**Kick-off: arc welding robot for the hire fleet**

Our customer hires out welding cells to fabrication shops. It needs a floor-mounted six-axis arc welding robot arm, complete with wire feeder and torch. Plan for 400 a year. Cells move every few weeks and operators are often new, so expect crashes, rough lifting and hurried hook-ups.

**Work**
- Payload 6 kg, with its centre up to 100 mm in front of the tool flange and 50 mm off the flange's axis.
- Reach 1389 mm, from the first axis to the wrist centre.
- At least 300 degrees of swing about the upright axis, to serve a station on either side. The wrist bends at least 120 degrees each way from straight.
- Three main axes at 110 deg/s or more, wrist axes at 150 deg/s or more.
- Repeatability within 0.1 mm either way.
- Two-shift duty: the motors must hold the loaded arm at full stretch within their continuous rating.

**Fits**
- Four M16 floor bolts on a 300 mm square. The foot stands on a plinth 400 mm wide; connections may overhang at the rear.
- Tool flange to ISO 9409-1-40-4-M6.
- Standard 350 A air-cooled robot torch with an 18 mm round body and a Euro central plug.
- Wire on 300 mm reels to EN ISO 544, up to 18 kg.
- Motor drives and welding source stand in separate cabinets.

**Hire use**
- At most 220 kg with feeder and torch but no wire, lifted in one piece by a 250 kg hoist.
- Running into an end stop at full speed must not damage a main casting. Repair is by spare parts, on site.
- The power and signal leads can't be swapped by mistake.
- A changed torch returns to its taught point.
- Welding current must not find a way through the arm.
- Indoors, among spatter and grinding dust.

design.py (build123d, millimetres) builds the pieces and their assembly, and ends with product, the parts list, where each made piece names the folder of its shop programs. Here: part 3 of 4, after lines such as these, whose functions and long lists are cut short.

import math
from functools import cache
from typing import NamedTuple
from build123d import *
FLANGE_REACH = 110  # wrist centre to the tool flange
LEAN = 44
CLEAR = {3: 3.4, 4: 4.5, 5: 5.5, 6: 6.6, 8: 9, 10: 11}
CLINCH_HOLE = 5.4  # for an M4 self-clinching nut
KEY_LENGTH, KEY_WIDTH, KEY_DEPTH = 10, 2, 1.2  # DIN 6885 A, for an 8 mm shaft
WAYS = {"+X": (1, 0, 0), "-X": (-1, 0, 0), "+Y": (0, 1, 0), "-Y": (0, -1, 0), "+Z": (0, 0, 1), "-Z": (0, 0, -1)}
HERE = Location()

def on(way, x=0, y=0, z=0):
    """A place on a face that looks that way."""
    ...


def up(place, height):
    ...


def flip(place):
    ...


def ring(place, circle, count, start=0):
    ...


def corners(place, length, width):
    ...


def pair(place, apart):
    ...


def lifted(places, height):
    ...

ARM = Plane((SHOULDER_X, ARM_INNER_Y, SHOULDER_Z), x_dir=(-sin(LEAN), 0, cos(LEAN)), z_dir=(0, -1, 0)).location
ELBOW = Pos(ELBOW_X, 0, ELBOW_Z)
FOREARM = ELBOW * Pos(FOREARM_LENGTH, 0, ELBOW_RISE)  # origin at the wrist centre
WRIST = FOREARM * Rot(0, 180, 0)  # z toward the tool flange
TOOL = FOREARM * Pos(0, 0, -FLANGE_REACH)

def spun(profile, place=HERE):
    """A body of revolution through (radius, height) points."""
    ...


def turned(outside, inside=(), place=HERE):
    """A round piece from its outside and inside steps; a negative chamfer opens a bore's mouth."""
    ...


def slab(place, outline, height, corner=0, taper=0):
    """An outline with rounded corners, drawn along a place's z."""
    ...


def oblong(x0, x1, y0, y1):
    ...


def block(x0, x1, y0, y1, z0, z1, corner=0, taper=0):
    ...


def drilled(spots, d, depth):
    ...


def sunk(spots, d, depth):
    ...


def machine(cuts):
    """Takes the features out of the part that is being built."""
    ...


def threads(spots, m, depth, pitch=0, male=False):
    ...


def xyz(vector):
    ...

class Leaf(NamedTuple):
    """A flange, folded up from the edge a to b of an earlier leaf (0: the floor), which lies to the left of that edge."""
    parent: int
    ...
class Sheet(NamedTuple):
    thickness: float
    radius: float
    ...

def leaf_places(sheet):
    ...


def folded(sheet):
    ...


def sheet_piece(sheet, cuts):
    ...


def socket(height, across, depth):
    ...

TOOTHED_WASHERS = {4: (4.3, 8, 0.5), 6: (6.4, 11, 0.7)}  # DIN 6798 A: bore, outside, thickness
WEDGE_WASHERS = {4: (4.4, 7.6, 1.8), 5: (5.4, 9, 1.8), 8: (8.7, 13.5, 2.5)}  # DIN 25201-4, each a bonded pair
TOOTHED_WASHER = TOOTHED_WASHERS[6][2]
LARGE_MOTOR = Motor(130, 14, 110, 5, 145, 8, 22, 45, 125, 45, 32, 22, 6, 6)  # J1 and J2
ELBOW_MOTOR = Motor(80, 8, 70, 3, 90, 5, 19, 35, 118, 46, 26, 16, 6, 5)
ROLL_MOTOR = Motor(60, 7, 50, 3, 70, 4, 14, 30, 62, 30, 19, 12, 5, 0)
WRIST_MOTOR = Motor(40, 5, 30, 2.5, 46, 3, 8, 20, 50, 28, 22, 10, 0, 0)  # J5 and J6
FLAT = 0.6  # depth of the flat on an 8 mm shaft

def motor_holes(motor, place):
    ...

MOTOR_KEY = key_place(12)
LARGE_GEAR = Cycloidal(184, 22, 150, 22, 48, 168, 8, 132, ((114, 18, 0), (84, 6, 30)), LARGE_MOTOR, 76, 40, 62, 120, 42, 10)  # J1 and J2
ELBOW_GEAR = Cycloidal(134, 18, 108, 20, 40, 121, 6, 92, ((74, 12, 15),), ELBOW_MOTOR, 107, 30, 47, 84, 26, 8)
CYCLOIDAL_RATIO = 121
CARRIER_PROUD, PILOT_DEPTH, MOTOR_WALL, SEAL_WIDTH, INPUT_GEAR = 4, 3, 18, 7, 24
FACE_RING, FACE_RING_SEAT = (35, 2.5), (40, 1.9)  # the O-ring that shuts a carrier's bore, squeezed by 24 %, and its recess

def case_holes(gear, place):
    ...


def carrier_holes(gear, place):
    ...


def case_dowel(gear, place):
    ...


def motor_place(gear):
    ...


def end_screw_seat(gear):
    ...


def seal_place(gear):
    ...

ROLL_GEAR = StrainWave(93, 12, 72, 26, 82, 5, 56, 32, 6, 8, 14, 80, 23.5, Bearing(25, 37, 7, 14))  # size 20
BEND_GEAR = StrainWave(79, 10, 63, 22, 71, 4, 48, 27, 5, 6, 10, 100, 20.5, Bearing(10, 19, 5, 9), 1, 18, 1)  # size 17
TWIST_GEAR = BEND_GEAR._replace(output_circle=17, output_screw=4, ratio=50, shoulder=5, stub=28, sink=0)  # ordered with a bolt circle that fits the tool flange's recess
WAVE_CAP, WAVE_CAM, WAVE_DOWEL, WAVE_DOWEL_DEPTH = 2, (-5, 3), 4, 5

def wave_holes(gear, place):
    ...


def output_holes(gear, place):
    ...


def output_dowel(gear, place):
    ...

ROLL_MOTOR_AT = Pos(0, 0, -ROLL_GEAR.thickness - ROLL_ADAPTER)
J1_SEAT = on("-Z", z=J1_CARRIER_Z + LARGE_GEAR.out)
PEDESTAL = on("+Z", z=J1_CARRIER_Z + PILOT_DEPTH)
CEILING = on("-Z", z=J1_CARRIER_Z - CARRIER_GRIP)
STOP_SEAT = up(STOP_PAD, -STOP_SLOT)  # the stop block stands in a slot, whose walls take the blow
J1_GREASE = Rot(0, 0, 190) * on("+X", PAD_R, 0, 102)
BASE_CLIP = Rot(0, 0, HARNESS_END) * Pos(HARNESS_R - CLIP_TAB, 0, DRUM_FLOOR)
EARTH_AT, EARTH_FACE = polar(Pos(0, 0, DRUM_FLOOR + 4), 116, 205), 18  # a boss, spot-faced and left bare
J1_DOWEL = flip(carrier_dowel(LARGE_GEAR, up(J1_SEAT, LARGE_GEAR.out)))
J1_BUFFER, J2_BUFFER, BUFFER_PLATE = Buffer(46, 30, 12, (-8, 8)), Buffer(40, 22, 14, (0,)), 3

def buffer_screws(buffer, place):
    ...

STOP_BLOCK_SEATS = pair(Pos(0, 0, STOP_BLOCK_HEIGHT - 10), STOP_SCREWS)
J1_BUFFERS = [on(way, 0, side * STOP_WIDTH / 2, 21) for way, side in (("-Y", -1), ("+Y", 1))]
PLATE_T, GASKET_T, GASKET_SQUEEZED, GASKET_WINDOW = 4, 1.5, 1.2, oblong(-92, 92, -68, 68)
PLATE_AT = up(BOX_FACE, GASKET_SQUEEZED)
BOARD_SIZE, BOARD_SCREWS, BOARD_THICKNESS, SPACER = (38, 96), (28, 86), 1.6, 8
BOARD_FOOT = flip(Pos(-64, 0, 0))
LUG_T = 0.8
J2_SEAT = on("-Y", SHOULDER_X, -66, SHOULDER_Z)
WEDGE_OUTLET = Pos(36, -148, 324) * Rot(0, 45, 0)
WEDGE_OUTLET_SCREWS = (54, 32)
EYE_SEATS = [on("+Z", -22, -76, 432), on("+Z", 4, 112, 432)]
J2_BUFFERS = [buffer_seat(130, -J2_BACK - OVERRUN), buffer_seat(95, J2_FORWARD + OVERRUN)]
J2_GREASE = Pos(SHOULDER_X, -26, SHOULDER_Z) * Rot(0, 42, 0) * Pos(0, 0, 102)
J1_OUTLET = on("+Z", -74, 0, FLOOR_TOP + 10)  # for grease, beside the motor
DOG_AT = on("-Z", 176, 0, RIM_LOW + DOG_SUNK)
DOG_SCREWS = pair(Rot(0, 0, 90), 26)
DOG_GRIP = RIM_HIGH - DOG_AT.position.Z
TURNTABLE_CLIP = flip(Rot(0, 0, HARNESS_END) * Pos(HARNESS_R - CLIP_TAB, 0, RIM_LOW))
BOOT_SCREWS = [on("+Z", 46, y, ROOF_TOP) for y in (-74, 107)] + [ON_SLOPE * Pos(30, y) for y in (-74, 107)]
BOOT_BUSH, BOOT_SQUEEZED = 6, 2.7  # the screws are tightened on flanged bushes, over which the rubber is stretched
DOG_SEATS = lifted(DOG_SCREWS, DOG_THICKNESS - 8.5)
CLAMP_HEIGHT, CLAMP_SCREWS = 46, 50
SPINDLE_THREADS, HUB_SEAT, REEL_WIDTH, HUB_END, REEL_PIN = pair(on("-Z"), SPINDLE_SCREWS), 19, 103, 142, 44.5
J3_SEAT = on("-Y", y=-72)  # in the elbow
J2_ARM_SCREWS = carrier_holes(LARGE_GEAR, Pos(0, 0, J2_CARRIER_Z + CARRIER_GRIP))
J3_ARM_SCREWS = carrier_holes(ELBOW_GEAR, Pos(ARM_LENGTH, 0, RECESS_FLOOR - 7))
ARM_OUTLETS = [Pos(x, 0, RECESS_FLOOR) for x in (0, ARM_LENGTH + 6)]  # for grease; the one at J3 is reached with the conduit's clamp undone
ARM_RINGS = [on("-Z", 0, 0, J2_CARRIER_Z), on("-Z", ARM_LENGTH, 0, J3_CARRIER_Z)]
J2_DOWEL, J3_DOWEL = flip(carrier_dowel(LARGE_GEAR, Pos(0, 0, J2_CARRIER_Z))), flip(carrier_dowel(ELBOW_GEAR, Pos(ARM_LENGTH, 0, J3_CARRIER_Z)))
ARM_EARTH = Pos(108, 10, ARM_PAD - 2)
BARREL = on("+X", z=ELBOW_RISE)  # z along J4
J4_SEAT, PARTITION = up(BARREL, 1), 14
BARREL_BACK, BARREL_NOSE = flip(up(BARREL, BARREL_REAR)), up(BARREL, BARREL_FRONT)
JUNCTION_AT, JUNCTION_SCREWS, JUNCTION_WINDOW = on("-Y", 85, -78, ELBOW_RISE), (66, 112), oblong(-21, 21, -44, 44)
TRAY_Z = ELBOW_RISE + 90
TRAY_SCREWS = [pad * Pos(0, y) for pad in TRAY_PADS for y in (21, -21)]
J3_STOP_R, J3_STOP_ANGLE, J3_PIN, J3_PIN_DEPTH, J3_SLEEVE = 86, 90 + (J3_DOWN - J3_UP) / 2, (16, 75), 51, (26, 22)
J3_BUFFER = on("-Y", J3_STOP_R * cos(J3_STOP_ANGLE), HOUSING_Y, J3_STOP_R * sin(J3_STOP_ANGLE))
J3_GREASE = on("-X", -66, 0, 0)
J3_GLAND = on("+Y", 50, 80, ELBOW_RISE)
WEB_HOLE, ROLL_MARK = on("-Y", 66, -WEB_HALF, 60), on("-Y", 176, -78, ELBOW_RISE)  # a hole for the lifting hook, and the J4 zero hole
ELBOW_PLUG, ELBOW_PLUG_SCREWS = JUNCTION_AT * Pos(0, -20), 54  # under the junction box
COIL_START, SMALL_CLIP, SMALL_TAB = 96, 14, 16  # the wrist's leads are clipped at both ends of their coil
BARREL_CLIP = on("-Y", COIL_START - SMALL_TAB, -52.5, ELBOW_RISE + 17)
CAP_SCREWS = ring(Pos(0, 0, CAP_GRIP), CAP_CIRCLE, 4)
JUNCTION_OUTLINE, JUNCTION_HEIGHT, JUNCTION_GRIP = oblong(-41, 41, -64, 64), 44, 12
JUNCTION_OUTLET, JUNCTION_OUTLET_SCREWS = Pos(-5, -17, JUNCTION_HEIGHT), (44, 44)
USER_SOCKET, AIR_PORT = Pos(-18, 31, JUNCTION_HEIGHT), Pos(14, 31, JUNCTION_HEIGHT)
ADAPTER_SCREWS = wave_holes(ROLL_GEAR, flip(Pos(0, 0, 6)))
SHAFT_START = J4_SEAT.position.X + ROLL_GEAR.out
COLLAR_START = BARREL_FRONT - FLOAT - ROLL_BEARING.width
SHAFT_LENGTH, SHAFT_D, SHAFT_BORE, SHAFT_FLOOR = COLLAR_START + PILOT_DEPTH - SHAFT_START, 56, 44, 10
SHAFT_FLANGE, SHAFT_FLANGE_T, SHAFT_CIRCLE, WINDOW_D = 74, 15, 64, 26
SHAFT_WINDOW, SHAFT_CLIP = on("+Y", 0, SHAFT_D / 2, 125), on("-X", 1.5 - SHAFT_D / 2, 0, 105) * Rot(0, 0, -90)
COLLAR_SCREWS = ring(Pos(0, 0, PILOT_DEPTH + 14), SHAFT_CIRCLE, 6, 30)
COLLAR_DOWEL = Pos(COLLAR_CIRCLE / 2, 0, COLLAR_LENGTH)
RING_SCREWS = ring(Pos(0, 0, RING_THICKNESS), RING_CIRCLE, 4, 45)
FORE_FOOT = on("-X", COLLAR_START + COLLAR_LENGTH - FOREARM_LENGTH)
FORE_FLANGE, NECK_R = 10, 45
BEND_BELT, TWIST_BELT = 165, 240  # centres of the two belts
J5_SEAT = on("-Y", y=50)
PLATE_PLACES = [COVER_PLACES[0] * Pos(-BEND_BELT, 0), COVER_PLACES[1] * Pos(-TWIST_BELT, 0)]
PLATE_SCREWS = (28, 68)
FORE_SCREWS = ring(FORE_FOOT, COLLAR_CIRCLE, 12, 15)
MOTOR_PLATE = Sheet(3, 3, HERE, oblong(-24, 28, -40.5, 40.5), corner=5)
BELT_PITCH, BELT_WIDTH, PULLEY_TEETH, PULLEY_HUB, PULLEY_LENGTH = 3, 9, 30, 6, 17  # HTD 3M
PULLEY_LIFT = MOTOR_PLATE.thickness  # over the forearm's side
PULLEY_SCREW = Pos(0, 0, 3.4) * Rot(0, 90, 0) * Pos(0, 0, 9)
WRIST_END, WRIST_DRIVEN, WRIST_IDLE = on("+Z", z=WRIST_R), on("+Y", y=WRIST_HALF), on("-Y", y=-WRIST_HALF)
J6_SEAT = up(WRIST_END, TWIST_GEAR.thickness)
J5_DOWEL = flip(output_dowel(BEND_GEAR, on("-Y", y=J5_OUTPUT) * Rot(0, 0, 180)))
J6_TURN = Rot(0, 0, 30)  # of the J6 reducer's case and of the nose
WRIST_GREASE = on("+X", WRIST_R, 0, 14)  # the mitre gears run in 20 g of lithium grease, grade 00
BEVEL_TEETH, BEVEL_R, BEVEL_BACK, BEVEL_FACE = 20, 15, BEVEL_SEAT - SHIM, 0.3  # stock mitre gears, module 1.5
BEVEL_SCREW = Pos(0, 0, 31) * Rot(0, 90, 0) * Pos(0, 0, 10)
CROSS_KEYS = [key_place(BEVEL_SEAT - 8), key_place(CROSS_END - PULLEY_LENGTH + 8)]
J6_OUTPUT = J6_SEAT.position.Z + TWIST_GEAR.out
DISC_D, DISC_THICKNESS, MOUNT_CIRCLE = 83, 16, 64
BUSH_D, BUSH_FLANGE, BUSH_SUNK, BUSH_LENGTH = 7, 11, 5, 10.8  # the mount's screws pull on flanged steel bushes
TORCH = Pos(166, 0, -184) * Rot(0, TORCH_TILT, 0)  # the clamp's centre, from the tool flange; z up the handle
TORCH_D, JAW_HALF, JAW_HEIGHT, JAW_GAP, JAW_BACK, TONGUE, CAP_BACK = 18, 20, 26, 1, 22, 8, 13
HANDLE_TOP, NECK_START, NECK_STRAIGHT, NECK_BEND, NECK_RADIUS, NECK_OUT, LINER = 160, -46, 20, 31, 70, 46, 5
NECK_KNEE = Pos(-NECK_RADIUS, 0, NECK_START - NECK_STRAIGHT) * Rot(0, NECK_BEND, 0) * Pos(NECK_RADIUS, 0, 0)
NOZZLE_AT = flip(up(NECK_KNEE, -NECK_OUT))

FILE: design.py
def make_torch_handle():
    return turned([(30, 15, HANDLE_TOP, 2, 1.5)], [(LINER, 15, HANDLE_TOP)])


def make_torch_body():
    with BuildPart() as body:
        add(turned([(TORCH_D, NECK_START, 15)]))
        add(socket(NECK_START + 20, 24, 20))
        machine([drilled([Pos(0, 0, 15)], LINER, 15 - NECK_START), sunk([on("-X", -TORCH_D / 2)], 5.01, 4.5)])
    return body.part


def make_torch_neck():
    knee = (0, 0, NECK_START - NECK_STRAIGHT)
    with BuildPart() as neck:
        with BuildLine():
            Line((0, 0, NECK_START), knee)
            TangentArc(knee, NECK_KNEE.position, tangent=(0, 0, -1))
            Line(NECK_KNEE.position, NOZZLE_AT.position)
        with BuildSketch(Plane.XY.offset(NECK_START)):
            Circle(8.5)
            Circle(LINER / 2, mode=Mode.SUBTRACT)
        sweep()
    return neck.part


def make_torch_diffuser():
    with BuildPart() as diffuser:  # with the contact tip
        add(turned([(20, 0, 14, 1), (16, 14, 24), (9, 24, 50), (7, 50, 84, 0, 1.5)], [(LINER, 0, 46), (1.4, 46, 84)]))
        machine([drilled([on("+X", 6, 0, 40), on("+Y", 0, 6, 34)], 4, 12)])
    return diffuser.part


def make_torch_nozzle():
    return spun([(8, 14), (10.5, 14), (10.5, 64), (8, 86), (6.5, 86), (8, 64)])


# ---------------------------------------------------------------- wire feeder and its tray, in the elbow's frame
TRAY_T, TRAY_REAR, TRAY_FRONT, TRAY_TAIL, TRAY_SLOPE, TRAY_LIP = 3, -226, 223, 78, 25, 14
FEEDER_REAR, FEEDER_FRONT, FEEDER_HALF, FEEDER_TOP, CHASSIS_T, HOOD_T, HOOD_R = -121, 207, 79, 461, 2, 1.2, 10
FEEDER_FLOOR, TRAY_HALF = TRAY_Z + TRAY_T, FEEDER_HALF - TRAY_T
TRAY = Sheet(TRAY_T, TRAY_T, Pos(0, 0, TRAY_Z), oblong(TRAY_REAR, TRAY_FRONT, -TRAY_HALF, TRAY_HALF), (
    Leaf(0, (TRAY_REAR, TRAY_HALF), (TRAY_REAR, -TRAY_HALF), -TRAY_SLOPE, TRAY_TAIL),
    Leaf(1, (2 * TRAY_HALF, TRAY_TAIL), (0, TRAY_TAIL), -65, 10, 2),
    Leaf(1, (0, TRAY_TAIL - 4), (0, 4), 90, TRAY_LIP, 2),
    Leaf(1, (2 * TRAY_HALF, 4), (2 * TRAY_HALF, TRAY_TAIL - 4), 90, TRAY_LIP, 2),
    Leaf(0, (TRAY_REAR + 4, -TRAY_HALF), (TRAY_FRONT, -TRAY_HALF), 90, TRAY_LIP, 2),
    Leaf(0, (TRAY_FRONT, TRAY_HALF), (TRAY_REAR + 4, TRAY_HALF), 90, TRAY_LIP, 2)))
TRAY_EDGE = TRAY_Z + 2 * TRAY_T + TRAY_LIP


def both_sides(half, points):
    return [on(way, x, side * half, z) for way, side in (("-Y", -1), ("+Y", 1)) for x, z in points]


DRIVE_AT, DRIVE_SCREWS = Pos(96, 0, FEEDER_FLOOR + CHASSIS_T), (84, 96)
FEEDER_SCREWS = both_sides(FEEDER_HALF, [(x, TRAY_EDGE - 7) for x in (-88, 160)])
TRAY_CUTS = [
    drilled(lifted(TRAY_SCREWS, TRAY_T), CLEAR[8], TRAY_T),
    drilled(corners(up(DRIVE_AT, -CHASSIS_T), *DRIVE_SCREWS), 11, TRAY_T),
    drilled([leaf_places(TRAY)[1] * Pos(TRAY_HALF + y, 42, TRAY_T) for y in (34, -34)], 9, TRAY_T),
    drilled(both_sides(FEEDER_HALF + TRAY_T, [(x + step, TRAY_EDGE - 7) for x in (-88, 160) for step in (0, 19, 38)]), CLEAR[4], TRAY_T),
]
FLOOR_HALF, FLOOR_REAR, FLOOR_FRONT = FEEDER_HALF - 2 * CHASSIS_T, FEEDER_REAR + 2 * CHASSIS_T, FEEDER_FRONT - 2 * CHASSIS_T
WALL_HEIGHT = FEEDER_TOP - FEEDER_FLOOR - 2 * CHASSIS_T - 0.5
CHASSIS = Sheet(CHASSIS_T, CHASSIS_T, Pos(0, 0, FEEDER_FLOOR), oblong(FLOOR_REAR, FLOOR_FRONT, -FLOOR_HALF, FLOOR_HALF), (
    Leaf(0, (FLOOR_REAR, FLOOR_HALF), (FLOOR_REAR, -FLOOR_HALF), 90, WALL_HEIGHT, 7),
    Leaf(0, (FLOOR_FRONT, -FLOOR_HALF), (FLOOR_FRONT, FLOOR_HALF), 90, WALL_HEIGHT, 7),
    Leaf(0, (FLOOR_REAR + 18, -FLOOR_HALF), (FLOOR_FRONT - 18, -FLOOR_HALF), 90, 14, 2),
    Leaf(0, (FLOOR_FRONT - 18, FLOOR_HALF), (FLOOR_REAR + 18, FLOOR_HALF), 90, 14, 2),
    *[Leaf(wall, a, b, 90, 20, 2) for wall in (1, 2) for a, b in (((0, WALL_HEIGHT - 10), (0, 20)), ((2 * FLOOR_HALF, 20), (2 * FLOOR_HALF, WALL_HEIGHT - 10)))]))
# The far side, where the rolls and their knobs are, is a door
DOOR_REAR, DOOR_LOW, DOOR_HIGH = FEEDER_REAR + 26, TRAY_EDGE + 1.5, FEEDER_TOP - 42.5
DOOR_AT = on("+Y", 0, FEEDER_HALF, (DOOR_LOW + DOOR_HIGH) / 2)
HINGE_AT, HINGE_LENGTH, HINGE_LEAF, KNUCKLE = DOOR_AT * Pos(DOOR_REAR - 3, 0, 3.5), 100, 1.5, 6
HINGE_SCREWS = [pair(DOOR_AT * Pos(DOOR_REAR + x, 0) * Rot(0, 0, 90), 70) for x in (-13, 11)]  # in the chassis and in the door
LATCH_AT, LATCH_D, LATCH_BARREL = DOOR_AT * Pos(FEEDER_FRONT - 41, 0, HOOD_T), 16, 8
HOOD_SCREWS = [spot for spot in both_sides(FEEDER_HALF, [(x, z) for x in (FEEDER_REAR + 13, FEEDER_FRONT - 16) for z in (TRAY_EDGE + 22, FEEDER_TOP - 34)])
               if spot.position.Y < 0 or spot.position.Z > DOOR_HIGH]
WIRE_Y, WIRE_Z = 24, 355  # the wire's line through the feeder
EURO_SOCKET = on("+X", FEEDER_FRONT, WIRE_Y, WIRE_Z)
WIRE_INLET = on("-X", FEEDER_REAR, WIRE_Y, WIRE_Z)
CURRENT_INLET, CONTROL_INLET, GAS_INLET = on("-X", FEEDER_REAR, -22, 282), on("-X", FEEDER_REAR, 40, 285), on("-X", FEEDER_REAR, -58, 305) * Rot(0, 0, 90)
LAMP_AT = on("+X", FEEDER_FRONT, -16, 438)
FITTINGS = ((EURO_SOCKET, 22, 54), (WIRE_INLET, 11, 26), (CURRENT_INLET, 23, 48), (CONTROL_INLET, 19, 36))  # place, hole, screws apart
GAS_SCREWS = 24
CLINCH_NUTS = FEEDER_SCREWS + HOOD_SCREWS + HINGE_SCREWS[0] + [spot for place, _, apart in FITTINGS for spot in pair(place, apart)]
CHASSIS_JIG_CUTS = [drilled(CLINCH_NUTS, CLINCH_HOLE, CHASSIS_T)]
CHASSIS_CUTS = [
    drilled(lifted(TRAY_SCREWS, TRAY_T + CHASSIS_T), 16, CHASSIS_T),
    drilled(corners(DRIVE_AT, *DRIVE_SCREWS), CLEAR[5], CHASSIS_T),
    *[drilled([place], hole, CHASSIS_T) for place, hole, _ in FITTINGS],
    drilled([GAS_INLET], 13, CHASSIS_T), drilled(pair(GAS_INLET, GAS_SCREWS), CLEAR[4], CHASSIS_T), drilled([LAMP_AT], 12.3, CHASSIS_T),
]
HOOD_HALF, HOOD_SIDE = FEEDER_HALF - HOOD_R, FEEDER_TOP - HOOD_R - TRAY_EDGE - 0.5
HOOD_REAR, HOOD_FRONT = FEEDER_REAR - 1, FEEDER_FRONT + 1
HOOD = Sheet(HOOD_T, HOOD_R, on("-Z", z=FEEDER_TOP + HOOD_T), oblong(HOOD_REAR, HOOD_FRONT, -HOOD_HALF, HOOD_HALF), (
    Leaf(0, (HOOD_REAR, -HOOD_HALF), (HOOD_FRONT, -HOOD_HALF), 90, FEEDER_TOP - HOOD_R - DOOR_HIGH - 0.5),
    Leaf(0, (HOOD_FRONT, HOOD_HALF), (HOOD_REAR, HOOD_HALF), 90, HOOD_SIDE)))
HOOD_CUTS = [drilled(lifted(HOOD_SCREWS, HOOD_T), CLEAR[4], HOOD_T)]
LOUVRE, LOUVRE_PITCH = (58, 11, 4), 16.5  # pressed inward, open at the top
HOOD_LOUVRES, DOOR_LOUVRES = [[Plane((x, side * FEEDER_HALF, 401 - LOUVRE_PITCH * k), x_dir=(-side, 0, 0), z_dir=(0, -side, 0)).location for x in (23, 106) for k in range(4)] for side in (-1, 1)]
DOOR = Sheet(HOOD_T, HOOD_T, flip(up(DOOR_AT, HOOD_T)), oblong(DOOR_REAR, HOOD_FRONT, (DOOR_LOW - DOOR_HIGH) / 2, (DOOR_HIGH - DOOR_LOW) / 2))
DOOR_CUTS = [drilled(lifted(HINGE_SCREWS[1], HOOD_T), CLINCH_HOLE, HOOD_T), drilled([LATCH_AT], LATCH_D + 0.2, HOOD_T)]


def make_feeder_tray():
    return sheet_piece(TRAY, TRAY_CUTS)


def make_feeder_chassis():
    return sheet_piece(CHASSIS, CHASSIS_CUTS + CHASSIS_JIG_CUTS)


def louvred(sheet, cuts, louvres):
    length, width, height = LOUVRE
    a, b, c, d = (-length / 2, -width / 2, 0), (length / 2, -width / 2, 0), (length / 2, width / 2, 0), (-length / 2, width / 2, 0)
    e, f = (height - length / 2, -width / 2, height), (length / 2 - height, -width / 2, height)
    hood = Solid(Shell([Face(Wire.make_polygon(side)) for side in ((d, c, b, a), (a, b, f, e), (b, c, f), (c, d, e, f), (d, a, e))]))
    with BuildPart() as cover:
        add(folded(sheet))
        machine(cuts)
        add([place * hood for place in louvres])
        add([up(place, -HOOD_T) * hood for place in louvres], mode=Mode.SUBTRACT)
    return cover.part


def make_feeder_hood():
    return louvred(HOOD, HOOD_CUTS, HOOD_LOUVRES)


def make_feeder_door():
    return louvred(DOOR, DOOR_CUTS, DOOR_LOUVRES)

def make_hinge_leaf(on_door):
    """The frame's leaf has the outer knuckles and the pin; the door's lies higher by the door's thickness."""
    half, third, seat = HINGE_LENGTH / 2, HINGE_LENGTH / 6, FEEDER_HALF - HINGE_AT.position.Y + HOOD_T * on_door
    spans = [(0.1 - third, third - 0.1)] if on_door else [(-half, -third), (third, half)]
    way, pin = 1 if on_door else -1, Rot(-90, 0, 0)
    with BuildPart() as leaf:
        add(block(*sorted((way * 3.3, way * (20 if on_door else 17))), -half, half, seat, seat + HINGE_LEAF))
        for low, high in spans:
            add([block(*sorted((0, way * 4)), low, high, seat, seat + HINGE_LEAF), turned([(KNUCKLE, low, high)], place=pin)])
        add(turned([(3.1 if on_door else 3, -half, half)], place=pin), mode=Mode.SUBTRACT if on_door else Mode.ADD)
        machine([drilled([HINGE_AT.inverse() * up(spot, HOOD_T * on_door + HINGE_LEAF) for spot in HINGE_SCREWS[on_door]], CLEAR[4], HINGE_LEAF)])
    return leaf.part


# The quarter-turn latch: z = 0 is the door's face, and its cranked cam reaches behind the chassis's flange
CAM_SEAT, CAM_T = -LATCH_BARREL - 0.2, 2


def make_latch_housing():
    return turned([(LATCH_D, -LATCH_BARREL, 0, 0.6), (20, 0, 3, 0, 1)], [(10.1, -LATCH_BARREL, 3)])


def make_latch_knob():
    with BuildPart() as knob:
        add(turned([(10, CAM_SEAT, 3.1), (16, 3.1, 7, 0, 1)]))
        add([block(-15, 15, -2.5, 2.5, 6, 17, 2), block(-3.2, 3.2, -3.2, 3.2, CAM_SEAT - CAM_T + 0.1, CAM_SEAT)])
        machine([sunk([on("-Z", z=CAM_SEAT - CAM_T + 0.1)], 4, 7)])
    return knob.part


def make_latch_cam():
    grip = -HOOD_T - CHASSIS_T
    side = [(-7, CAM_SEAT), (-7, CAM_SEAT - CAM_T), (14, CAM_SEAT - CAM_T), (14, grip - CAM_T), (25, grip - CAM_T), (25, grip), (12, grip), (12, CAM_SEAT)]
    with BuildPart() as cam:
        add(slab(on("-Y", y=6), side, 12))
        add(block(-3.25, 3.25, -3.25, 3.25, CAM_SEAT - CAM_T, CAM_SEAT), mode=Mode.SUBTRACT)
    return cam.part


def panel_fitting(steps, apart, bore=0):
    """A socket with a two-screw flange 3 thick."""
    with BuildPart() as fitting:
        with BuildSketch():
            SlotCenterToCenter(apart, 12)
        extrude(amount=3)
        add(turned(steps))
        machine([drilled(pair(Pos(0, 0, 3), apart), CLEAR[4], 3)])
        if bore:
            machine([drilled([Pos(0, 0, steps[-1][2])], bore, steps[-1][2] - steps[0][1])])
    return fitting.part


def make_euro_socket():
    return panel_fitting([(12, -47, -24), (21, -24, 0), (44, 0, 6, 0, 1), (33, 6, 20, 0, 1)], FITTINGS[0][2], LINER)


def make_wire_inlet():
    return panel_fitting([(10, -8, 0), (16, 0, 20, 0, 1), (12, 20, 50, 0, 2)], FITTINGS[1][2], 3)


def make_current_socket():
    return panel_fitting([(22, -22, 0), (36, 0, 50, 0, 6)], FITTINGS[2][2])


def make_control_socket():
    return panel_fitting([(18, -14, 0), (24, 0, 18, 0, 1)], FITTINGS[3][2])


GAS_THREADS = pair(Pos(0, 0, -CHASSIS_T), GAS_SCREWS)


def make_gas_valve():
    with BuildPart() as valve:
        add(block(-17, 17, -11, 11, -30, -CHASSIS_T, 2))
        add(turned([(8, -42, -30), (12, -30, 14), (9, 14, 34, 0, 1)]))
        add(turned([(22, 17, 47, 0, 2)], place=Pos(0, 0, -18) * Rot(0, -90, 0)))  # coil
        machine([sunk(GAS_THREADS, 4, 9), drilled([Pos(0, 0, 34)], 4, 76)])
    return valve.part


def make_lamp():
    return turned([(10, -22, -12, 1), (12, -12, 0, 0.6), (16, 0, 4, 0, 2)])


WIRE_UP = WIRE_Z - DRIVE_AT.position.Z
ROLL_D, FEED_THREADS = 30, corners(on("-Z"), *DRIVE_SCREWS)
FEED_ROLLS = [on("+Y", x, WIRE_Y - 8, WIRE_UP + z) for x in (-24, 24) for z in (ROLL_D / 2 + 0.6, -ROLL_D / 2 - 0.6)]


def make_feed_drive():
    with BuildPart() as unit:
        add(block(-51, 51, -57, 57, 0, 12, 4))
        machine([drilled([DRIVE_AT.inverse() * up(spot, TRAY_T + CHASSIS_T + 12) for spot in TRAY_SCREWS[2:]], 16, 12)])
        add(slab(on("-Y", y=WIRE_Y - 8), [(-24, 12), (24, 12), (62, 66), (62, WIRE_UP + 42), (-62, WIRE_UP + 42), (-62, 66)], 10))
        for x in (-54, 54):  # wire guides, with the knobs that set the rolls' pressure
            add(block(x - 8, x + 8, WIRE_Y - 8, WIRE_Y + 10, WIRE_UP - 10, WIRE_UP + 42))
            add(turned([(8, 42, 50), (18, 50, 72, 1, 2)], place=Pos(x, WIRE_Y, WIRE_UP)))
        add([turned([(ROLL_D, 0, 13, 0, 0.5), (12, 13, 17, 0, 1)], place=place) for place in FEED_ROLLS])
        add(turned([(78, 0, 44, 0, 4)], place=on("-Y", 0, WIRE_Y - 18, WIRE_UP - 22)))  # worm gear
        add(turned([(36, 0, 48), (62, 48, 158, 2, 4)], place=on("-X", 0, -30, WIRE_UP - 44)))  # motor
        machine([drilled(FEED_THREADS, 5, 12), drilled([on("+X", 62, WIRE_Y, WIRE_UP)], 3, 124)])
    return unit.part


PLUG_LENGTH, GUARD_LENGTH = 152, 102


def make_torch_plug():
    with BuildPart() as plug:
        add(turned([(46, 6, 40, 1, 3), (34, 40, 52), (37, 52, 84, 1, 1), (35, 84, 124, 0, 1), (38, 124, 142, 1, 2), (30, 142, PLUG_LENGTH)], [(33, 6, 20), (LINER, 20, PLUG_LENGTH)]))
        machine([drilled(ring(Pos(0, 0, 40), 50, 10), 8, 26)])  # the nut's flutes
    return plug.part


def make_cable_guard():
    coils = 10
    with BuildPart() as guard:
        add(turned([(21, PLUG_LENGTH, PLUG_LENGTH + GUARD_LENGTH)], [(18, PLUG_LENGTH, PLUG_LENGTH + GUARD_LENGTH)]))
        with Locations(*[(0, 0, PLUG_LENGTH + GUARD_LENGTH * (k + 0.5) / coils) for k in range(coils)]):
            Torus(11.6, 2.2)
    return guard.part


# ---------------------------------------------------------------- the pieces
ORANGE, BLACK, SHEET_BLACK = "#e0762f paint", "black paint", "#25282c paint"
PIECES, PLACES, BODIES, JOINS = {}, {}, {"base": []}, []


def made(material, finish, *names):
    for name in names:
        PIECES[name] = {"folder": name.lower().replace(" ", "_"), "material": material, "finish": finish}


def bought(name, sold_as, material, finish, grams, **more):
    PIECES[name] = {"bought": sold_as, "material": material, "finish": finish, "grams": grams, **more}


made("cast iron", BLACK, "Base")
made("cast iron", ORANGE, "Turntable")
made("ductile iron", ORANGE, "Lower arm")
made("aluminium A356", ORANGE, "Elbow housing", "Rear cap", "Forearm", "Belt cover")
made("aluminium 6061-T6", ORANGE, "Junction box", "J4 collar", "Wrist body")
made("aluminium 6061-T6", "aluminium", "J4 motor adapter", "Torch mount", "Torch bracket", "Torch clamp", "Clamp cap")
made("aluminium 6061-T6", BLACK, "Wrist nose")
made("steel C45", "blackened steel", "Stop block", "J4 shaft", "Trunnion", "Cross shaft", "Tool flange")
made("mild steel S235", "blackened steel", "J4 bearing ring")
made("mild steel S235", "zinc steel", "Stop dog", "Motor plate")
made("mild steel S235", SHEET_BLACK, "Connector plate", "Reel holder", "Feeder tray")
made("steel DC01", SHEET_BLACK, "Feeder chassis")
made("steel DC01", ORANGE, "Wedge cover", "Feeder hood", "Feeder door")
made("phenolic laminate", "#e8e6dc plastic", "Insulator")  # glass-cloth laminate, which doesn't creep
made("silicone", "black rubber", "Motor boot")
made("rubber", "black rubber", "Connector gasket")  # NBR
made("FR4", "green", "Battery board")

for kind, motor, rating, grams in (("Main", LARGE_MOTOR, "1.5 kW, 6 N m, 220 V 6 A", 8600), ("J3", ELBOW_MOTOR, "750 W, 2.4 N m, 220 V 4 A", 3200),
                                   ("J4", ROLL_MOTOR, "200 W, 0.64 N m, 220 V 1.6 A", 1300), ("Wrist", WRIST_MOTOR, "100 W, 0.32 N m, 220 V 1.1 A", 660)):
    sold_as = f"AC servo motor, {motor.frame} mm flange, {rating}, with 24 V spring brake and 17-bit multi-turn absolute encoder"
    end_thread = {"threads": threads([Pos(0, 0, motor.shaft_length)], motor.end_screw, 18)} if motor.end_screw else {}
    bought(f"{kind} motor stator", sold_as, "steel", "black paint", round(0.54 * grams))
    bought(f"{kind} motor rotor", sold_as, "steel", "bright steel", round(0.23 * grams), **end_thread)
    bought(f"{kind} motor brake", sold_as, "steel", "black paint", round(0.19 * grams))
    bought(f"{kind} motor encoder", sold_as, "aluminium", "black paint", round(0.04 * grams))
for kind, gear, rating, grams in (("Main", LARGE_GEAR, "size 60, 600 N m", 9300), ("J3", ELBOW_GEAR, "size 25, 245 N m", 4000)):
    sold_as = f"two-stage cycloidal reducer {rating}, {CYCLOIDAL_RATIO} to 1, with angular contact main bearings, input gear and O-ring"
    bought(f"{kind} reducer case", sold_as, "alloy steel", "blackened steel", round(0.36 * grams))
    bought(f"{kind} reducer carrier", sold_as, "alloy steel", "grey steel", round(0.58 * grams), threads=threads(carrier_holes(gear, Pos(0, 0, gear.out)), gear.screw, 18))
    bought(f"{kind} reducer input gear", sold_as, "alloy steel", "bright steel", round(0.06 * grams))
    bought(f"{kind} reducer O-ring", sold_as, "rubber NBR", "black rubber", 2)
    bought(f"{kind} motor seal", f"rotary shaft seal {gear.sleeve} x {gear.seal} x {SEAL_WIDTH}, type A, nbr", "rubber NBR", "black rubber", gear.seal // 2 - 6)
for kind, gear, rating, grams in (("J4", ROLL_GEAR, "size 20, 34 N m", 1100), ("J5", BEND_GEAR, "size 17, 24 N m", 740), ("J6", TWIST_GEAR, "size 17, 16 N m", 740)):
    sold_as = f"strain wave reducer unit {rating}, {gear.ratio} to 1, greased and sealed, with crossed roller output bearing and an input that runs on two ball bearings"
    bought(f"{kind} reducer housing", sold_as, "alloy steel", "blackened steel", round(0.55 * grams))
    bought(f"{kind} reducer flexspline", sold_as, "bearing steel", "bright steel", round(0.3 * grams),
           threads=threads(output_holes(gear, Pos(0, 0, gear.out)), gear.output_screw, 2 * gear.output_screw + 1))
    bought(f"{kind} reducer wave generator", sold_as, "alloy steel", "bright steel", round(0.15 * grams))
for kind, sold_as, grams in (("J4", "thin section bearing 100 x 125 x 13, radial, sealed, 18.3 kN", 310), ("J5", "thin section bearing 50 x 65 x 7, radial, sealed, 6.1 kN", 52),
                             ("Cross shaft", "deep groove ball bearing 608-2RS, 8 x 22 x 7", 12)):
    bought(f"{kind} bearing outer", sold_as, "bearing steel", "ground steel", 0.6 * grams)
    bought(f"{kind} bearing inner", sold_as, "bearing steel", "ground steel", 0.4 * grams)
for kind, centres in (("J5", BEND_BELT), ("J6", TWIST_BELT)):
    length = 2 * centres + PULLEY_TEETH * BELT_PITCH
    bought(f"{kind} belt", f"timing belt round-tooth 3 mm, 9 wide, endless, {length} long, {length // BELT_PITCH} teeth", "rubber", "black rubber", length // 50, flexible=True)
bought("Pulley", "short-hub timing pulley 30-3M-09, 17 long, bore 8 with keyway", "aluminium", "aluminium", 19, threads=threads([PULLEY_SCREW], 3, 5))
bought("Mitre gear", "mitre gear module 1.5, 20 teeth, bore 8 with keyway, hardened and ground", "alloy steel", "blackened steel", 58, threads=threads([BEVEL_SCREW], 4, 6))
bought("Key", "parallel key DIN6885 A 2 x 2 x 10, steel C45", "steel C45", "bright steel", 0.3)
bought("Gear shim", "shim ring 8 x 14 x 0.2, steel, DIN 988", "steel", "steel", 0.16)
bought("Flange seal", "rotary shaft seal 50 x 58 x 4, nbr", "rubber NBR", "black rubber", 4)
for name, finish in (("Grease plug", "brass"), ("Arm grease plug", ORANGE)):
    bought(name, "screw plug DIN 908 M10x1", "brass", finish, 6, threads=threads([HERE], 10, 8, 1, True))
bought("Boot bush", "flanged spacer bush 4.3 x 6 x 2.7, flange 12", "steel", "zinc steel", 1)
bought("Index plate", "self-adhesive index plate 14 x 5.5 with one engraved tick", "aluminium", "aluminium", 0.2)
bought("Eye bolt", "eye bolt DIN 580 M10", "steel", "zinc steel", 110, threads=threads([HERE], 10, 17, male=True))
for kind, buffer, colour, pad, plate in (("J1", J1_BUFFER, "#2b2b2b", 13, 29), ("J2", J2_BUFFER, "#d9c77e", 11, 19)):
    sold_as = f"stop buffer {buffer.length} x {buffer.width} x {buffer.height}, polyurethane 95 Shore A bonded to a steel plate"
    bought(f"{kind} buffer", sold_as, "polyurethane rubber", f"{colour} rubber", pad)
    bought(f"{kind} buffer plate", sold_as, "steel", "blackened steel", plate)
bought("J3 buffer", "stop sleeve 16 x 26 x 22, polyurethane 95 Shore A", "polyurethane rubber", "#d9c77e rubber", 9)
# Beside a close spigot two round fits would not both go in, so these dowels are diamond pins: diameter, shank, head
DIAMOND_PINS = {f"{kind} reducer dowel": (gear.screw, gear.dowel_depth, gear.dowel_depth) for kind, gear in (("Main", LARGE_GEAR), ("J3", ELBOW_GEAR))}
DIAMOND_PINS |= {"Small dowel": (WAVE_DOWEL, WAVE_DOWEL_DEPTH, WAVE_DOWEL_DEPTH), "Nose dowel": (WAVE_DOWEL, WAVE_DOWEL_DEPTH, TWIST_GEAR.thickness + WAVE_DOWEL_DEPTH)}
for name, (d, shank, head) in DIAMOND_PINS.items():
    bought(name, f"diamond locating pin {d} x {shank + head}, shank p6, head f7, hardened and ground", "hardened steel, 60 HRC", "ground steel", round(d ** 2 * (0.0062 * shank + 0.0032 * head), 1))
bought("J3 stop pin", "hardened dowel pin 16 m6 x 75, steel, ISO 8734", "hardened steel, 60 HRC", "ground steel", 117)
bought("Power connector", "heavy-duty connector size 24B, bulkhead inlet for the supply from the cabinet, 46 pins and earth, 500 V 16 A", "aluminium", "grey paint", 250)
bought("Signal connector", "heavy-duty connector size 16B, bulkhead housing for the signals to the cabinet, 72 sockets and earth, 10 A", "aluminium", "grey paint", 190)
for name, grams in (("Elbow socket", 55), ("Elbow plug", 45)):
    bought(name, "rack and panel connector, 56 poles, 250 V 8.5 A, polarised and latching", "PA6", "green plastic", grams)
bought("Board spacer", "hexagon standoff M3 x 8, female, with a 4 mm stud", "brass", "brass", 2, threads=threads([HERE], 3, PLATE_T, male=True) + threads([Pos(0, 0, SPACER)], 3, 6))
bought("Shoulder conduit flange", "flange fitting for 40 mm corrugated conduit, oblong", "PA6", "black plastic", 22)
bought("Elbow conduit flange", "flange fitting for 40 mm corrugated conduit, square", "PA6", "black plastic", 22)
bought("Conduit clamp", "clamp for 40 mm corrugated conduit", "PA6", "black plastic", 26)
bought("Harness clip", "rubber-lined cable clamp DIN 3016, 32 mm", "steel", "zinc steel", 22)
bought("Coil clip", "rubber-lined cable clamp DIN 3016, 14 mm", "steel", "zinc steel", 8)
bought("Shaft grommet", "rubber grommet for a 26 mm hole in a 6 mm wall, bore 20", "rubber EPDM", "black rubber", 3)
bought("Earth washer", "serrated lock washer DIN 6798 A 6.4", "spring steel", "zinc steel", 0.3)
bought("Cover lock washer", "serrated lock washer DIN 6798 A 4.3", "spring steel", "zinc steel", 0.13)
for m, (bore, outside, thickness) in WEDGE_WASHERS.items():
    bought(f"M{m} lock washer", f"wedge lock washer pair M{m}, DIN 25201-4, {bore} x {outside} x {thickness}", "hardened steel", "zinc steel", round(0.0062 * (outside ** 2 - bore ** 2) * thickness, 1))
bought("Earth lug", "crimp ring terminal M6, bare, 1.5-2.5 mm2", "copper", "tin", 1)
bought("Hole plug", "blanking plug for an 18 mm hole", "rubber EPDM", "black rubber", 2)
bought("Angle connector", "circular angle connector M20, 12 poles, for the user's signals", "zinc", "chrome", 130, threads=threads([HERE], 20, 7, 1.5, True))
AIR_SOLD_AS = "bulkhead fitting M10x1 for 6 mm tube, push-in outside and barbed inside"
bought("Air fitting", AIR_SOLD_AS, "brass", "nickel", 16, threads=threads([HERE], 10, 6, 1, True))
bought("Air fitting collar", AIR_SOLD_AS, "acetal (POM)", "blue plastic", 1)
bought("Cable gland", "cable gland M20x1.5 with two-hole insert", "PA6", "black plastic", 12, threads=threads([HERE], 20, 9, 1.5, True))
bought("Liner coupling", "quick coupling M10x1 for the wire conduit", "PA6", "black plastic", 10, threads=threads([HERE], 10, 6, 1, True))
bought("Liner coupling sleeve", "quick coupling M10x1 for the wire conduit", "PA6", "#e9e4b8 plastic", 6)
HUB_SOLD_AS = "insulating reel hub for 300 mm wire reels to 18 kg, with drive pin, hand nut and adjustable spring friction brake"
bought("Reel spindle", HUB_SOLD_AS, "PA6-GF30", "black plastic", 190, threads=threads(SPINDLE_THREADS, 6, 11))
bought("Reel hub", HUB_SOLD_AS, "PA6-GF30", "black plastic", 190, threads=threads([Pos(0, 0, HUB_END)], 50, 22, 3, True))
bought("Reel nut", HUB_SOLD_AS, "PA6-GF30", "black plastic", 55, threads=threads([Pos(0, 0, 18)], 50, 18, 3))
bought("Insulator bush", "flanged threaded bush M5, 7 x 11, to press in", "steel", "zinc steel", 3, threads=threads([Pos(0, 0, 2)], 5, BUSH_LENGTH + 2))
for name in ("Frame hinge leaf", "Door hinge leaf"):
    bought(name, "offset stop hinge 100, steel, stops at 110 degrees", "steel", "zinc steel", 28)
LATCH_SOLD_AS = "quarter-turn latch M16x1 with wing knob, detent and cranked cam"
bought("Latch housing", LATCH_SOLD_AS, "zinc", "chrome", 10, threads=threads([HERE], LATCH_D, LATCH_BARREL, 1, True))
bought("Latch knob", LATCH_SOLD_AS, "zinc", "black paint", 22, threads=threads([on("-Z", z=CAM_SEAT - CAM_T + 0.1)], 4, 7))
bought("Latch nut", LATCH_SOLD_AS, "steel", "zinc steel", 3, threads=threads([Pos(0, 0, 3)], LATCH_D, 3, 1))
bought("Latch cam", LATCH_SOLD_AS, "steel", "zinc steel", 7)
TORCH_SOLD_AS = "air-cooled MIG robot torch 350 A"
bought("Torch handle", TORCH_SOLD_AS, "PA6", "#23262e plastic", 260)
bought("Torch body", TORCH_SOLD_AS, "brass", "brass", 150)
bought("Torch neck", TORCH_SOLD_AS, "copper", "#1d1e28 plastic", 140)
bought("Torch diffuser and tip", TORCH_SOLD_AS, "brass", "brass", 70)
bought("Torch nozzle", TORCH_SOLD_AS, "copper", "chrome", 80)
bought("Torch plug", "Euro central plug with spring guard, on the torch's cable", "PA6", "#23262e plastic", 280, threads=threads([Pos(0, 0, 20)], 33, 14, 2))
bought("Cable guard", "Euro central plug with spring guard, on the torch's cable", "steel", "chrome", 90)
bought("Euro socket", "Euro central socket 500 A with insulating flange", "PA6", "black plastic", 180, threads=threads([Pos(0, 0, 20)], 33, 14, 2, True))
bought("Wire inlet", "wire inlet guide with insulating flange", "brass", "brass", 50)
bought("Current socket", "welding current panel plug 50-70, 400 A, insulated", "PA6", "black plastic", 150)
bought("Control socket", "circular panel socket, 7 poles, 10 A", "zinc", "nickel", 40)
bought("Gas valve", "2/2 solenoid gas valve 24 V 5 W", "brass", "brass", 140, threads=threads(GAS_THREADS, 4, 9))
bought("Feeder lamp", "pilot lamp M12x1, 24 V", "PC", "white plastic", 5, threads=threads([HERE], 12, 12, 1, True))
bought("Feed drive", "four-roll wire feed drive with worm gear motor 24 V 60 W, 1.5 to 20 m/min, on an insulating foot", "aluminium", "grey steel", 2800, threads=threads(FEED_THREADS, 5, 12))
PIECES.update({"Stop dog nut": {"bought": "ISO7040 M8", "finish": "blackened steel"}, "Lamp nut": {"bought": "ISO4035 M12x1"}, "Insulator washer": {"bought": "ISO7089 M6"},
               "Clinch nut": {"bought": "CLINCH M4"}, "Carrier O-ring": {"bought": "ORING 35x2.5"}})


# ---------------------------------------------------------------- where each copy lies, in the order of assembly
# Socket screws are class 12.9 and are set with threadlocker; plugs, and screws whose holes reach grease, with thread sealant; the earth screws dry
# In aluminium and on the insulator they are tightened to 1.2 N m (M3), 3 (M4), 6 (M5), 10 (M6) and 24 (M8); the insulator's M6 to 6 N m
def copy(name, body, place):
    PLACES.setdefault(name, []).append(place)
    BODIES.setdefault(body, []).append(f"{name}-{len(PLACES[name])}")
    return BODIES[body][-1]


def heading(place):
    return xyz(Plane(place).z_dir)


def step(copies, way=None, travel=0):
    """The copies come from the side that way's z looks to."""
    return {"put": copies, "from": heading(way), "travel": travel} if way else {"put": copies}


def put(name, body, place, travel=0, way=None):
    return step([copy(name, body, place)], way or place if travel else None, travel)


def put_each(name, body, places, travel):
    return step([copy(name, body, place) for place in places], places[0], travel)


def pressed(put_in, into):
    JOINS.append([put_in["put"][0], into, "press"])
    return put_in


def group(name, steps, way, travel):
    return [{"group": name, "steps": steps}, step([f"@{name}"], way, travel)]


def screws(name, standard, body, frame, places, lift=0, finish="blackened steel", travel=0):
    PIECES[name] = {"bought": standard, "finish": finish}
    return put_each(name, body, [frame * up(place, lift) for place in places], travel or int(standard.rpartition("x")[2]) + 15)


def locked_screws(name, standard, body, frame, places, lift=0, finish="blackened steel"):
    """Screws through sheet stretch too little to stay tight: cap screws stand on wedge lock washers, pan screws on serrated ones."""
    m = int(standard.rpartition("M")[2].split("x")[0])
    washer, sizes = (f"M{m} lock washer", WEDGE_WASHERS[m]) if standard.startswith("ISO4762") else ("Cover lock washer", TOOTHED_WASHERS[m])
    return [put_each(washer, body, [frame * up(place, lift) for place in places], 15), screws(name, standard, body, frame, places, lift + sizes[2], finish)]


def dowel(name, size, body, mouth, depth, into):
    """Pressed so deep into the hole at mouth."""
    PIECES[name] = {"bought": f"ISO2338 {size}"}
    return pressed(put(name, body, up(mouth, -depth), 3 * depth), into)


def diamond_pin(name, body, mouth, into):
    """Its shank is pressed into the hole at mouth, with the head's lands square to the joint's radius."""
    shank = DIAMOND_PINS[name][1]
    return pressed(put(name, body, up(mouth, -shank), 3 * shank), into)


def small_dowel(body, mouth, into):
    return diamond_pin("Small dowel", body, mouth, into)


def gear_dowel(kind, body, mouth, into):
    return diamond_pin(f"{kind} reducer dowel", body, mouth, into)


def motor_copies(kind, body, rotor_body, place):
    return [copy(f"{kind} motor {part}", rotor_body if part == "rotor" else body, place) for part in ("stator", "rotor", "brake", "encoder")]


def wave_copies(kind, bodies, places):
    return [copy(f"{kind} reducer {part}", body, place) for part, body, place in zip(("housing", "flexspline", "wave generator"), bodies, places)]


def bearing_copies(kind, outer_body, inner_body, place):
    return [copy(f"{kind} bearing outer", outer_body, place), copy(f"{kind} bearing inner", inner_body, place)]


MOTOR_AT = {
    "J1": J1_SEAT * motor_place(LARGE_GEAR) * Rot(0, 0, 270),
    "J2": J2_SEAT * motor_place(LARGE_GEAR) * Rot(0, 0, 180),
    "J3": ELBOW * J3_SEAT * motor_place(ELBOW_GEAR) * Rot(0, 0, 90),
    "J4": ELBOW * J4_SEAT * ROLL_MOTOR_AT * Rot(0, 0, 180),
    "J5": FOREARM * PLATE_PLACES[0] * Rot(0, 0, 180),
    "J6": FOREARM * PLATE_PLACES[1] * Rot(0, 0, 180),
}


def cycloidal_joint(joint, kind, gear, seat, housing, body, driven, carrier_turn, sizes):
    """Seal, reducer and motor of J1, J2 or J3; the input gear is keyed and screwed to the motor's shaft, and goes in and out with the motor."""
    motor, rotor, inlet = MOTOR_AT[joint], f"{joint} rotor", up(MOTOR_AT[joint], gear.motor_face)
    reducer = [copy(f"{kind} reducer case", body, seat), copy(f"{kind} reducer O-ring", body, seat), copy(f"{kind} reducer carrier", driven, seat * Rot(0, 0, carrier_turn))]
    return [
        pressed(put(f"{kind} motor seal", body, seat * seal_place(gear), 40, flip(seat)), housing),
        gear_dowel(kind, body, case_dowel(gear, seat), housing),
        step(reducer, seat, 160),
        screws(f"{kind} case screw", sizes[0], body, HERE, case_holes(gear, seat), gear.thickness, travel=70),
        *group(f"{joint} motor", [
            step(motor_copies(kind, body, rotor, motor)),
            put(f"{kind} reducer input gear", rotor, inlet, 50),
            screws(f"{kind} end screw", sizes[2], rotor, seat, [end_screw_seat(gear)], travel=80),
        ], flip(motor), 440 if joint == "J1" else 140),
        screws(f"{kind} motor screw", sizes[1], body, HERE, motor_holes(gear.motor, flip(motor)), gear.motor.flange, travel=240),
    ]


def belt_motor(joint):
    place, rotor = MOTOR_AT[joint], f"{joint} rotor"
    pulley = up(place, PULLEY_LIFT)
    return [*group(f"{joint} motor", [
        put("Motor plate", "forearm", place),
        step(motor_copies("Wrist", "forearm", rotor, place), flip(place), 30),
        screws("Wrist motor screw", "ISO4762 M3x8", "forearm", HERE, motor_holes(WRIST_MOTOR, flip(place)), WRIST_MOTOR.flange),
        key_step(rotor, place * MOTOR_KEY),
        *pulley_steps(rotor, pulley),
    ], place, 120), *locked_screws("Motor plate screw", "ISO4762 M4x12", "forearm", HERE, corners(place, *PLATE_SCREWS), MOTOR_PLATE.thickness)]


def key_step(body, seat):
    return put("Key", body, up(seat, -KEY_DEPTH), 4)


def pulley_steps(body, place):
    return [put("Pulley", body, place, 30), screws("Pulley set screw", "ISO4026 M3x5", body, place, [PULLEY_SCREW], -FLAT)]


def mitre_steps(body, place):
    return [put("Gear shim", body, up(place, BEVEL_BACK), 30, flip(place)), key_step(body, place * CROSS_KEYS[0]), put("Mitre gear", body, place, 40, flip(place)),
            screws("Gear set screw", "ISO4026 M4x6", body, place, [BEVEL_SCREW], -FLAT)]


def fitting_steps(name, index):
    place, _, apart = FITTINGS[index]
    return [put(name, "elbow", ELBOW * place, 70), screws("Fitting screw", "ISO7045 M4x8", "elbow", ELBOW, pair(place, apart), 3, "zinc steel", 60)]


def clinch_steps(way):
    """The nuts in the chassis's wall that looks that way, pressed in from inside."""
    nuts = put_each("Clinch nut", "elbow", [ELBOW * flip(up(spot, -CHASSIS_T)) for spot in CLINCH_NUTS if heading(spot) == list(WAYS[way])], 10)
    JOINS.extend([nut, "Feeder chassis-1", "press"] for nut in nuts["put"])
    return nuts


def air_fitting_step(body, place):
    return step([copy(name, body, place) for name in ("Air fitting", "Air fitting collar")], place, 25)


def face_rings(body, places):
    return put_each("Carrier O-ring", body, lifted(places, -FACE_RING_SEAT[1] / 2), 20)


def clamp_steps(place):
    return [put("Conduit clamp", "lower arm", ARM * place, 60), screws("Conduit clamp screw", "ISO4762 M5x55", "lower arm", ARM, pair(place, CLAMP_SCREWS), CLAMP_HEIGHT)]


def clip_steps(body, place):
    return [put("Harness clip", body, place, 200), screws("Harness clip screw", "ISO4762 M6x12", body, place, [HERE], 2, travel=200)]


def earth_steps(body, place, travel):
    return [put("Earth washer", body, place, travel), put("Earth lug", body, up(place, TOOTHED_WASHER), travel),
            screws("Earth screw", "ISO4762 M6x10", body, place, [HERE], TOOTHED_WASHER + LUG_T, "zinc steel", travel)]


def buffer_steps(kind, buffer, body, seat):
    plate, pad = copy(f"{kind} buffer plate", body, seat), copy(f"{kind} buffer", body, seat)
    JOINS.append([pad, plate, "glue"])
    return [step([plate, pad], seat, 20), screws("Buffer screw", "ISO10642 M4x10", body, HERE, buffer_screws(buffer, seat), BUFFER_PLATE)]


def door_steps():
    """The door is built aside, with its latch and its hinge."""
    nuts = put_each("Clinch nut", "feeder door", [ELBOW * flip(spot) for spot in HINGE_SCREWS[1]], 10)
    JOINS.extend([nut, "Feeder door-1", "press"] for nut in nuts["put"])
    latch = ELBOW * LATCH_AT
    return [{"group": "door", "steps": [
        put("Feeder door", "feeder door", ELBOW),
        nuts,
        step([copy("Latch housing", "feeder door", latch), copy("Latch knob", "latch", latch)], latch, 20),
        put("Latch nut", "feeder door", flip(up(latch, -HOOD_T)), 20),
        put("Latch cam", "latch", latch, 10, flip(latch)),
        screws("Latch screw", "ISO7045 M4x6", "latch", latch, [on("-Z", z=CAM_SEAT - CAM_T)], 0, "zinc steel"),
        step([copy("Frame hinge leaf", "elbow", ELBOW * HINGE_AT), copy("Door hinge leaf", "feeder door", ELBOW * HINGE_AT)], DOOR_AT, 10),
        *locked_screws("Hinge screw", "ISO7045 M4x6", "feeder door", ELBOW, HINGE_SCREWS[1], HOOD_T + HINGE_LEAF, "zinc steel"),
    ]}, {"put": ["@door"], "path": [[-9, 0, 0], [0, 40, 0]]},
        *locked_screws("Hinge screw", "ISO7045 M4x6", "elbow", ELBOW, HINGE_SCREWS[0], HINGE_LEAF, "zinc steel")]


def forearm_screws(quarter):
    """Three screws of the flange come in from the side, between flange and forearm."""
    spots = [flip(spot) for spot in FORE_SCREWS[3 * quarter:3 * quarter + 3]]
    copies = screws("Forearm screw", "ISO4762 M6x20", "forearm", FOREARM, spots, FORE_FLANGE, ORANGE)["put"]
    return {"put": copies, "path": [[24, 0, 0], xyz(2 * (spots[1].position - FORE_FOOT.position))]}


MAIN_SCREWS = ("ISO4762 M8x35", "ISO4762 M8x25", "ISO4762 M6x45")
ARM_TURN = 90 + LEAN
SHAFT_AT = ELBOW * up(BARREL, SHAFT_START) * Rot(0, 0, -90)  # the clip is on top
COLLAR_AT = ELBOW * up(BARREL, COLLAR_START) * Rot(0, 0, -90)
SHAFT_CLIP_AT, BARREL_CLIP_AT, IN_SMALL_CLIP = SHAFT_AT * SHAFT_CLIP, ELBOW * flip(up(BARREL_CLIP, 2)), Pos(SMALL_TAB, 0, SMALL_CLIP / 2 + 3)
J4_AT, ADAPTER_AT, RING_AT = ELBOW * J4_SEAT, ELBOW * J4_SEAT * ROLL_MOTOR_AT, ELBOW * BARREL_NOSE
JUNCTION, TRUNNION_AT, CROSS_AT = ELBOW * JUNCTION_AT, WRIST * WRIST_IDLE, WRIST * on("-Y")
J6_AT, J6_INPUT_TURN = WRIST * J6_SEAT, Rot(0, 0, 180 / BEVEL_TEETH)
FLANGE_AT, INSULATOR_AT, MOUNT_AT = up(WRIST, J6_OUTPUT), up(WRIST, FLANGE_REACH), up(WRIST, FLANGE_REACH + DISC_THICKNESS)
TORCH_AT, BOARD_AT, NOSE_AT = TOOL * TORCH, PLATE_AT * up(BOARD_FOOT, SPACER), J6_AT * J6_TURN
BASE_LUG, ARM_LUG = EARTH_AT * Rot(0, 0, -90), ARM * ARM_EARTH * Rot(0, 0, 50)

ORDER = [
    put("Base", "base", HERE),
    *group("J1 stop", [put("Stop block", "base", STOP_SEAT), *[one for seat in J1_BUFFERS for one in buffer_steps("J1", J1_BUFFER, "base", STOP_SEAT * seat)]], STOP_SEAT, 40),
    screws("Stop block screw", "ISO4762 M8x40", "base", STOP_SEAT, STOP_BLOCK_SEATS),
    *clip_steps("base", BASE_CLIP),
    *earth_steps("base", BASE_LUG, 200),
    gear_dowel("Main", "base", J1_DOWEL, "Base-1"),
    face_rings("base", [up(PEDESTAL, -PILOT_DEPTH)]),
    *group("turntable", [
        put("Turntable", "turntable", HERE),
        *clip_steps("turntable", TURNTABLE_CLIP),
        put("Grease plug", "turntable", J1_OUTLET, 240),
        *cycloidal_joint("J1", "Main", LARGE_GEAR, J1_SEAT, "Turntable-1", "turntable", "base", 0, MAIN_SCREWS),
        put("Stop dog", "turntable", DOG_AT, 40),
        screws("Stop dog screw", "ISO4762 M8x40", "turntable", DOG_AT, DOG_SEATS),
        put_each("Stop dog nut", "turntable", [flip(DOG_AT * up(spot, -DOG_GRIP)) for spot in DOG_SCREWS], 20),
    ], HERE, 200),
    screws("J1 carrier screw", "ISO4762 M8x30", "base", HERE, carrier_holes(LARGE_GEAR, CEILING), travel=60),
    put("Grease plug", "base", J1_GREASE, 30),
    *cycloidal_joint("J2", "Main", LARGE_GEAR, J2_SEAT, "Turntable-1", "turntable", "lower arm", ARM_TURN, MAIN_SCREWS),
    put("Grease plug", "turntable", J2_GREASE, 20),
    *[one for seat in J2_BUFFERS for one in buffer_steps("J2", J2_BUFFER, "turntable", seat)],
    put("Motor boot", "turntable", HERE, 110),
    *[one for spots in (BOOT_SCREWS[:2], BOOT_SCREWS[2:])
      for one in (put_each("Boot bush", "turntable", spots, 10), screws("Boot screw", "ISO7045 M4x10", "turntable", HERE, spots, BOOT_SQUEEZED + 1))],
    put_each("Eye bolt", "turntable", EYE_SEATS, 30),
    put("Shoulder conduit flange", "turntable", WEDGE_OUTLET, 20),
    screws("Conduit flange screw", "ISO4762 M4x10", "turntable", HERE, corners(WEDGE_OUTLET, *WEDGE_OUTLET_SCREWS), 4),
    *group("lower arm", [
        put("Lower arm", "lower arm", ARM),
        face_rings("lower arm", [ARM * spot for spot in ARM_RINGS]),
        gear_dowel("Main", "lower arm", ARM * J2_DOWEL, "Lower arm-1"),
        gear_dowel("J3", "lower arm", ARM * J3_DOWEL, "Lower arm-1"),
        *earth_steps("lower arm", ARM_LUG, 70),
        put_each("Arm grease plug", "lower arm", [ARM * spot for spot in ARM_OUTLETS], 60),
    ], ARM, 60),
    screws("J2 carrier screw", "ISO4762 M8x30", "lower arm", ARM, J2_ARM_SCREWS, finish=ORANGE, travel=80),
    *group("elbow", [
        put("Elbow housing", "elbow", ELBOW),
        *cycloidal_joint("J3", "J3", ELBOW_GEAR, ELBOW * J3_SEAT, "Elbow housing-1", "elbow", "lower arm", ARM_TURN, ("ISO4762 M6x30", "ISO4762 M5x20", "ISO4762 M5x45")),
        put("Grease plug", "elbow", ELBOW * J3_GREASE, 20),

        pressed(put("J3 stop pin", "elbow", ELBOW * up(J3_BUFFER, -J3_PIN_DEPTH), J3_PIN[1]), "Elbow housing-1"),
        pressed(put("J3 buffer", "elbow", ELBOW * J3_BUFFER, 30), "J3 stop pin-1"),
        put("Cable gland", "elbow", ELBOW * J3_GLAND, 20),
        pressed({**put("Hole plug", "elbow", ELBOW * WEB_HOLE), "path": [[0, -14, 0], [15, 0, 8], [0, -106, 0]]}, "Elbow housing-1"),
        small_dowel("elbow", ELBOW * case_dowel(ROLL_GEAR, flip(J4_SEAT)), "Elbow housing-1"),
        step(wave_copies("J4", ("elbow", "forearm", "J4 rotor"), (J4_AT, J4_AT * Rot(0, 0, -90), J4_AT * Rot(0, 0, 180))), flip(J4_AT), 140),
        put("J4 motor adapter", "elbow", ADAPTER_AT, 110, flip(J4_AT)),
        screws("J4 case screw", "ISO4762 M5x30", "elbow", ADAPTER_AT, ADAPTER_SCREWS, travel=120),
        step(motor_copies("J4", "elbow", "J4 rotor", MOTOR_AT["J4"]), flip(J4_AT), 110),
        screws("J4 motor screw", "ISO4762 M4x16", "elbow", HERE, motor_holes(ROLL_MOTOR, flip(ADAPTER_AT)), ROLL_MOTOR.flange, travel=130),
        # The wrist's leads are clipped to the shaft and wound on it before it goes in; their other end is clipped through the junction box's window
        *group("J4 shaft", [
            put("J4 shaft", "forearm", SHAFT_AT),
            small_dowel("forearm", SHAFT_AT * flip(output_dowel(ROLL_GEAR, HERE)), "J4 shaft-1"),
            small_dowel("forearm", SHAFT_AT * Pos(SHAFT_CIRCLE / 2, 0, SHAFT_LENGTH), "J4 shaft-1"),
            put("Shaft grommet", "forearm", SHAFT_AT, 20, SHAFT_AT * SHAFT_WINDOW),
            put("Coil clip", "forearm", SHAFT_CLIP_AT, 20),
            screws("Coil clip screw", "ISO4762 M4x6", "forearm", SHAFT_CLIP_AT, [HERE], 2),
        ], SHAFT_AT, 200),
        screws("J4 output screw", "ISO4762 M6x20", "forearm", SHAFT_AT, output_holes(ROLL_GEAR, HERE), SHAFT_FLOOR, travel=180),
        put("Coil clip", "elbow", BARREL_CLIP_AT, 50, on("-Y")),
        screws("Coil clip screw", "ISO4762 M4x6", "elbow", ELBOW, [BARREL_CLIP], 2, travel=50),
        put("Elbow socket", "elbow", ELBOW * ELBOW_PLUG, 20),
        screws("Connector screw", "ISO4762 M4x8", "elbow", ELBOW, pair(ELBOW_PLUG, ELBOW_PLUG_SCREWS), 2),
        put("Elbow plug", "elbow", ELBOW * ELBOW_PLUG, 20),
        put("J4 bearing ring", "elbow", RING_AT, 20),
        screws("Bearing ring screw", "ISO10642 M4x12", "elbow", RING_AT, RING_SCREWS),
        *group("J4 collar", [
            put("J4 collar", "forearm", COLLAR_AT),
            step(bearing_copies("J4", "elbow", "forearm", COLLAR_AT), flip(COLLAR_AT), 20),
            dowel("Forearm dowel", "6x16", "forearm", COLLAR_AT * COLLAR_DOWEL, 8, "J4 collar-1"),
        ], COLLAR_AT, 40),
        screws("J4 collar screw", "ISO4762 M5x25", "forearm", COLLAR_AT, COLLAR_SCREWS),
        put("Rear cap", "elbow", ELBOW * BARREL_BACK, 70),
        screws("Rear cap screw", "ISO4762 M5x20", "elbow", ELBOW * BARREL_BACK, CAP_SCREWS, finish=ORANGE, travel=70),
        put("Junction box", "elbow", JUNCTION, 30),
        screws("Junction box screw", "ISO4762 M5x20", "elbow", JUNCTION, corners(HERE, *JUNCTION_SCREWS), JUNCTION_GRIP, ORANGE, 60),
        put("Elbow conduit flange", "elbow", JUNCTION * JUNCTION_OUTLET, 20),
        screws("Conduit flange screw", "ISO4762 M4x10", "elbow", JUNCTION, corners(JUNCTION_OUTLET, *JUNCTION_OUTLET_SCREWS), 4),
        put("Angle connector", "elbow", JUNCTION * USER_SOCKET, 20),
        air_fitting_step("elbow", JUNCTION * AIR_PORT),
    ], on("+Y"), 60),
    screws("J3 carrier screw", "ISO4762 M6x30", "lower arm", ARM, J3_ARM_SCREWS, finish=ORANGE, travel=80),
    *group("forearm", [
        put("Forearm", "forearm", FOREARM),
        *group("wrist body", [
            put("Wrist body", "wrist", WRIST),
            small_dowel("wrist", WRIST * J5_DOWEL, "Wrist body-1"),
            diamond_pin("Nose dowel", "wrist", WRIST * case_dowel(TWIST_GEAR, WRIST_END * J6_TURN), "Wrist body-1"),
            put("Grease plug", "wrist", WRIST * WRIST_GREASE, 20),
        ], on("+X"), 120),
        small_dowel("forearm", FOREARM * case_dowel(BEND_GEAR, flip(J5_SEAT)), "Forearm-1"),
        step(wave_copies("J5", ("forearm", "wrist", "J5 input"), [FOREARM * J5_SEAT] * 3), on("+Y"), 50),
        screws("J5 case screw", "ISO4762 M4x16", "forearm", FOREARM, wave_holes(BEND_GEAR, flip(J5_SEAT)), BEND_GEAR.thickness - BEND_GEAR.sink),
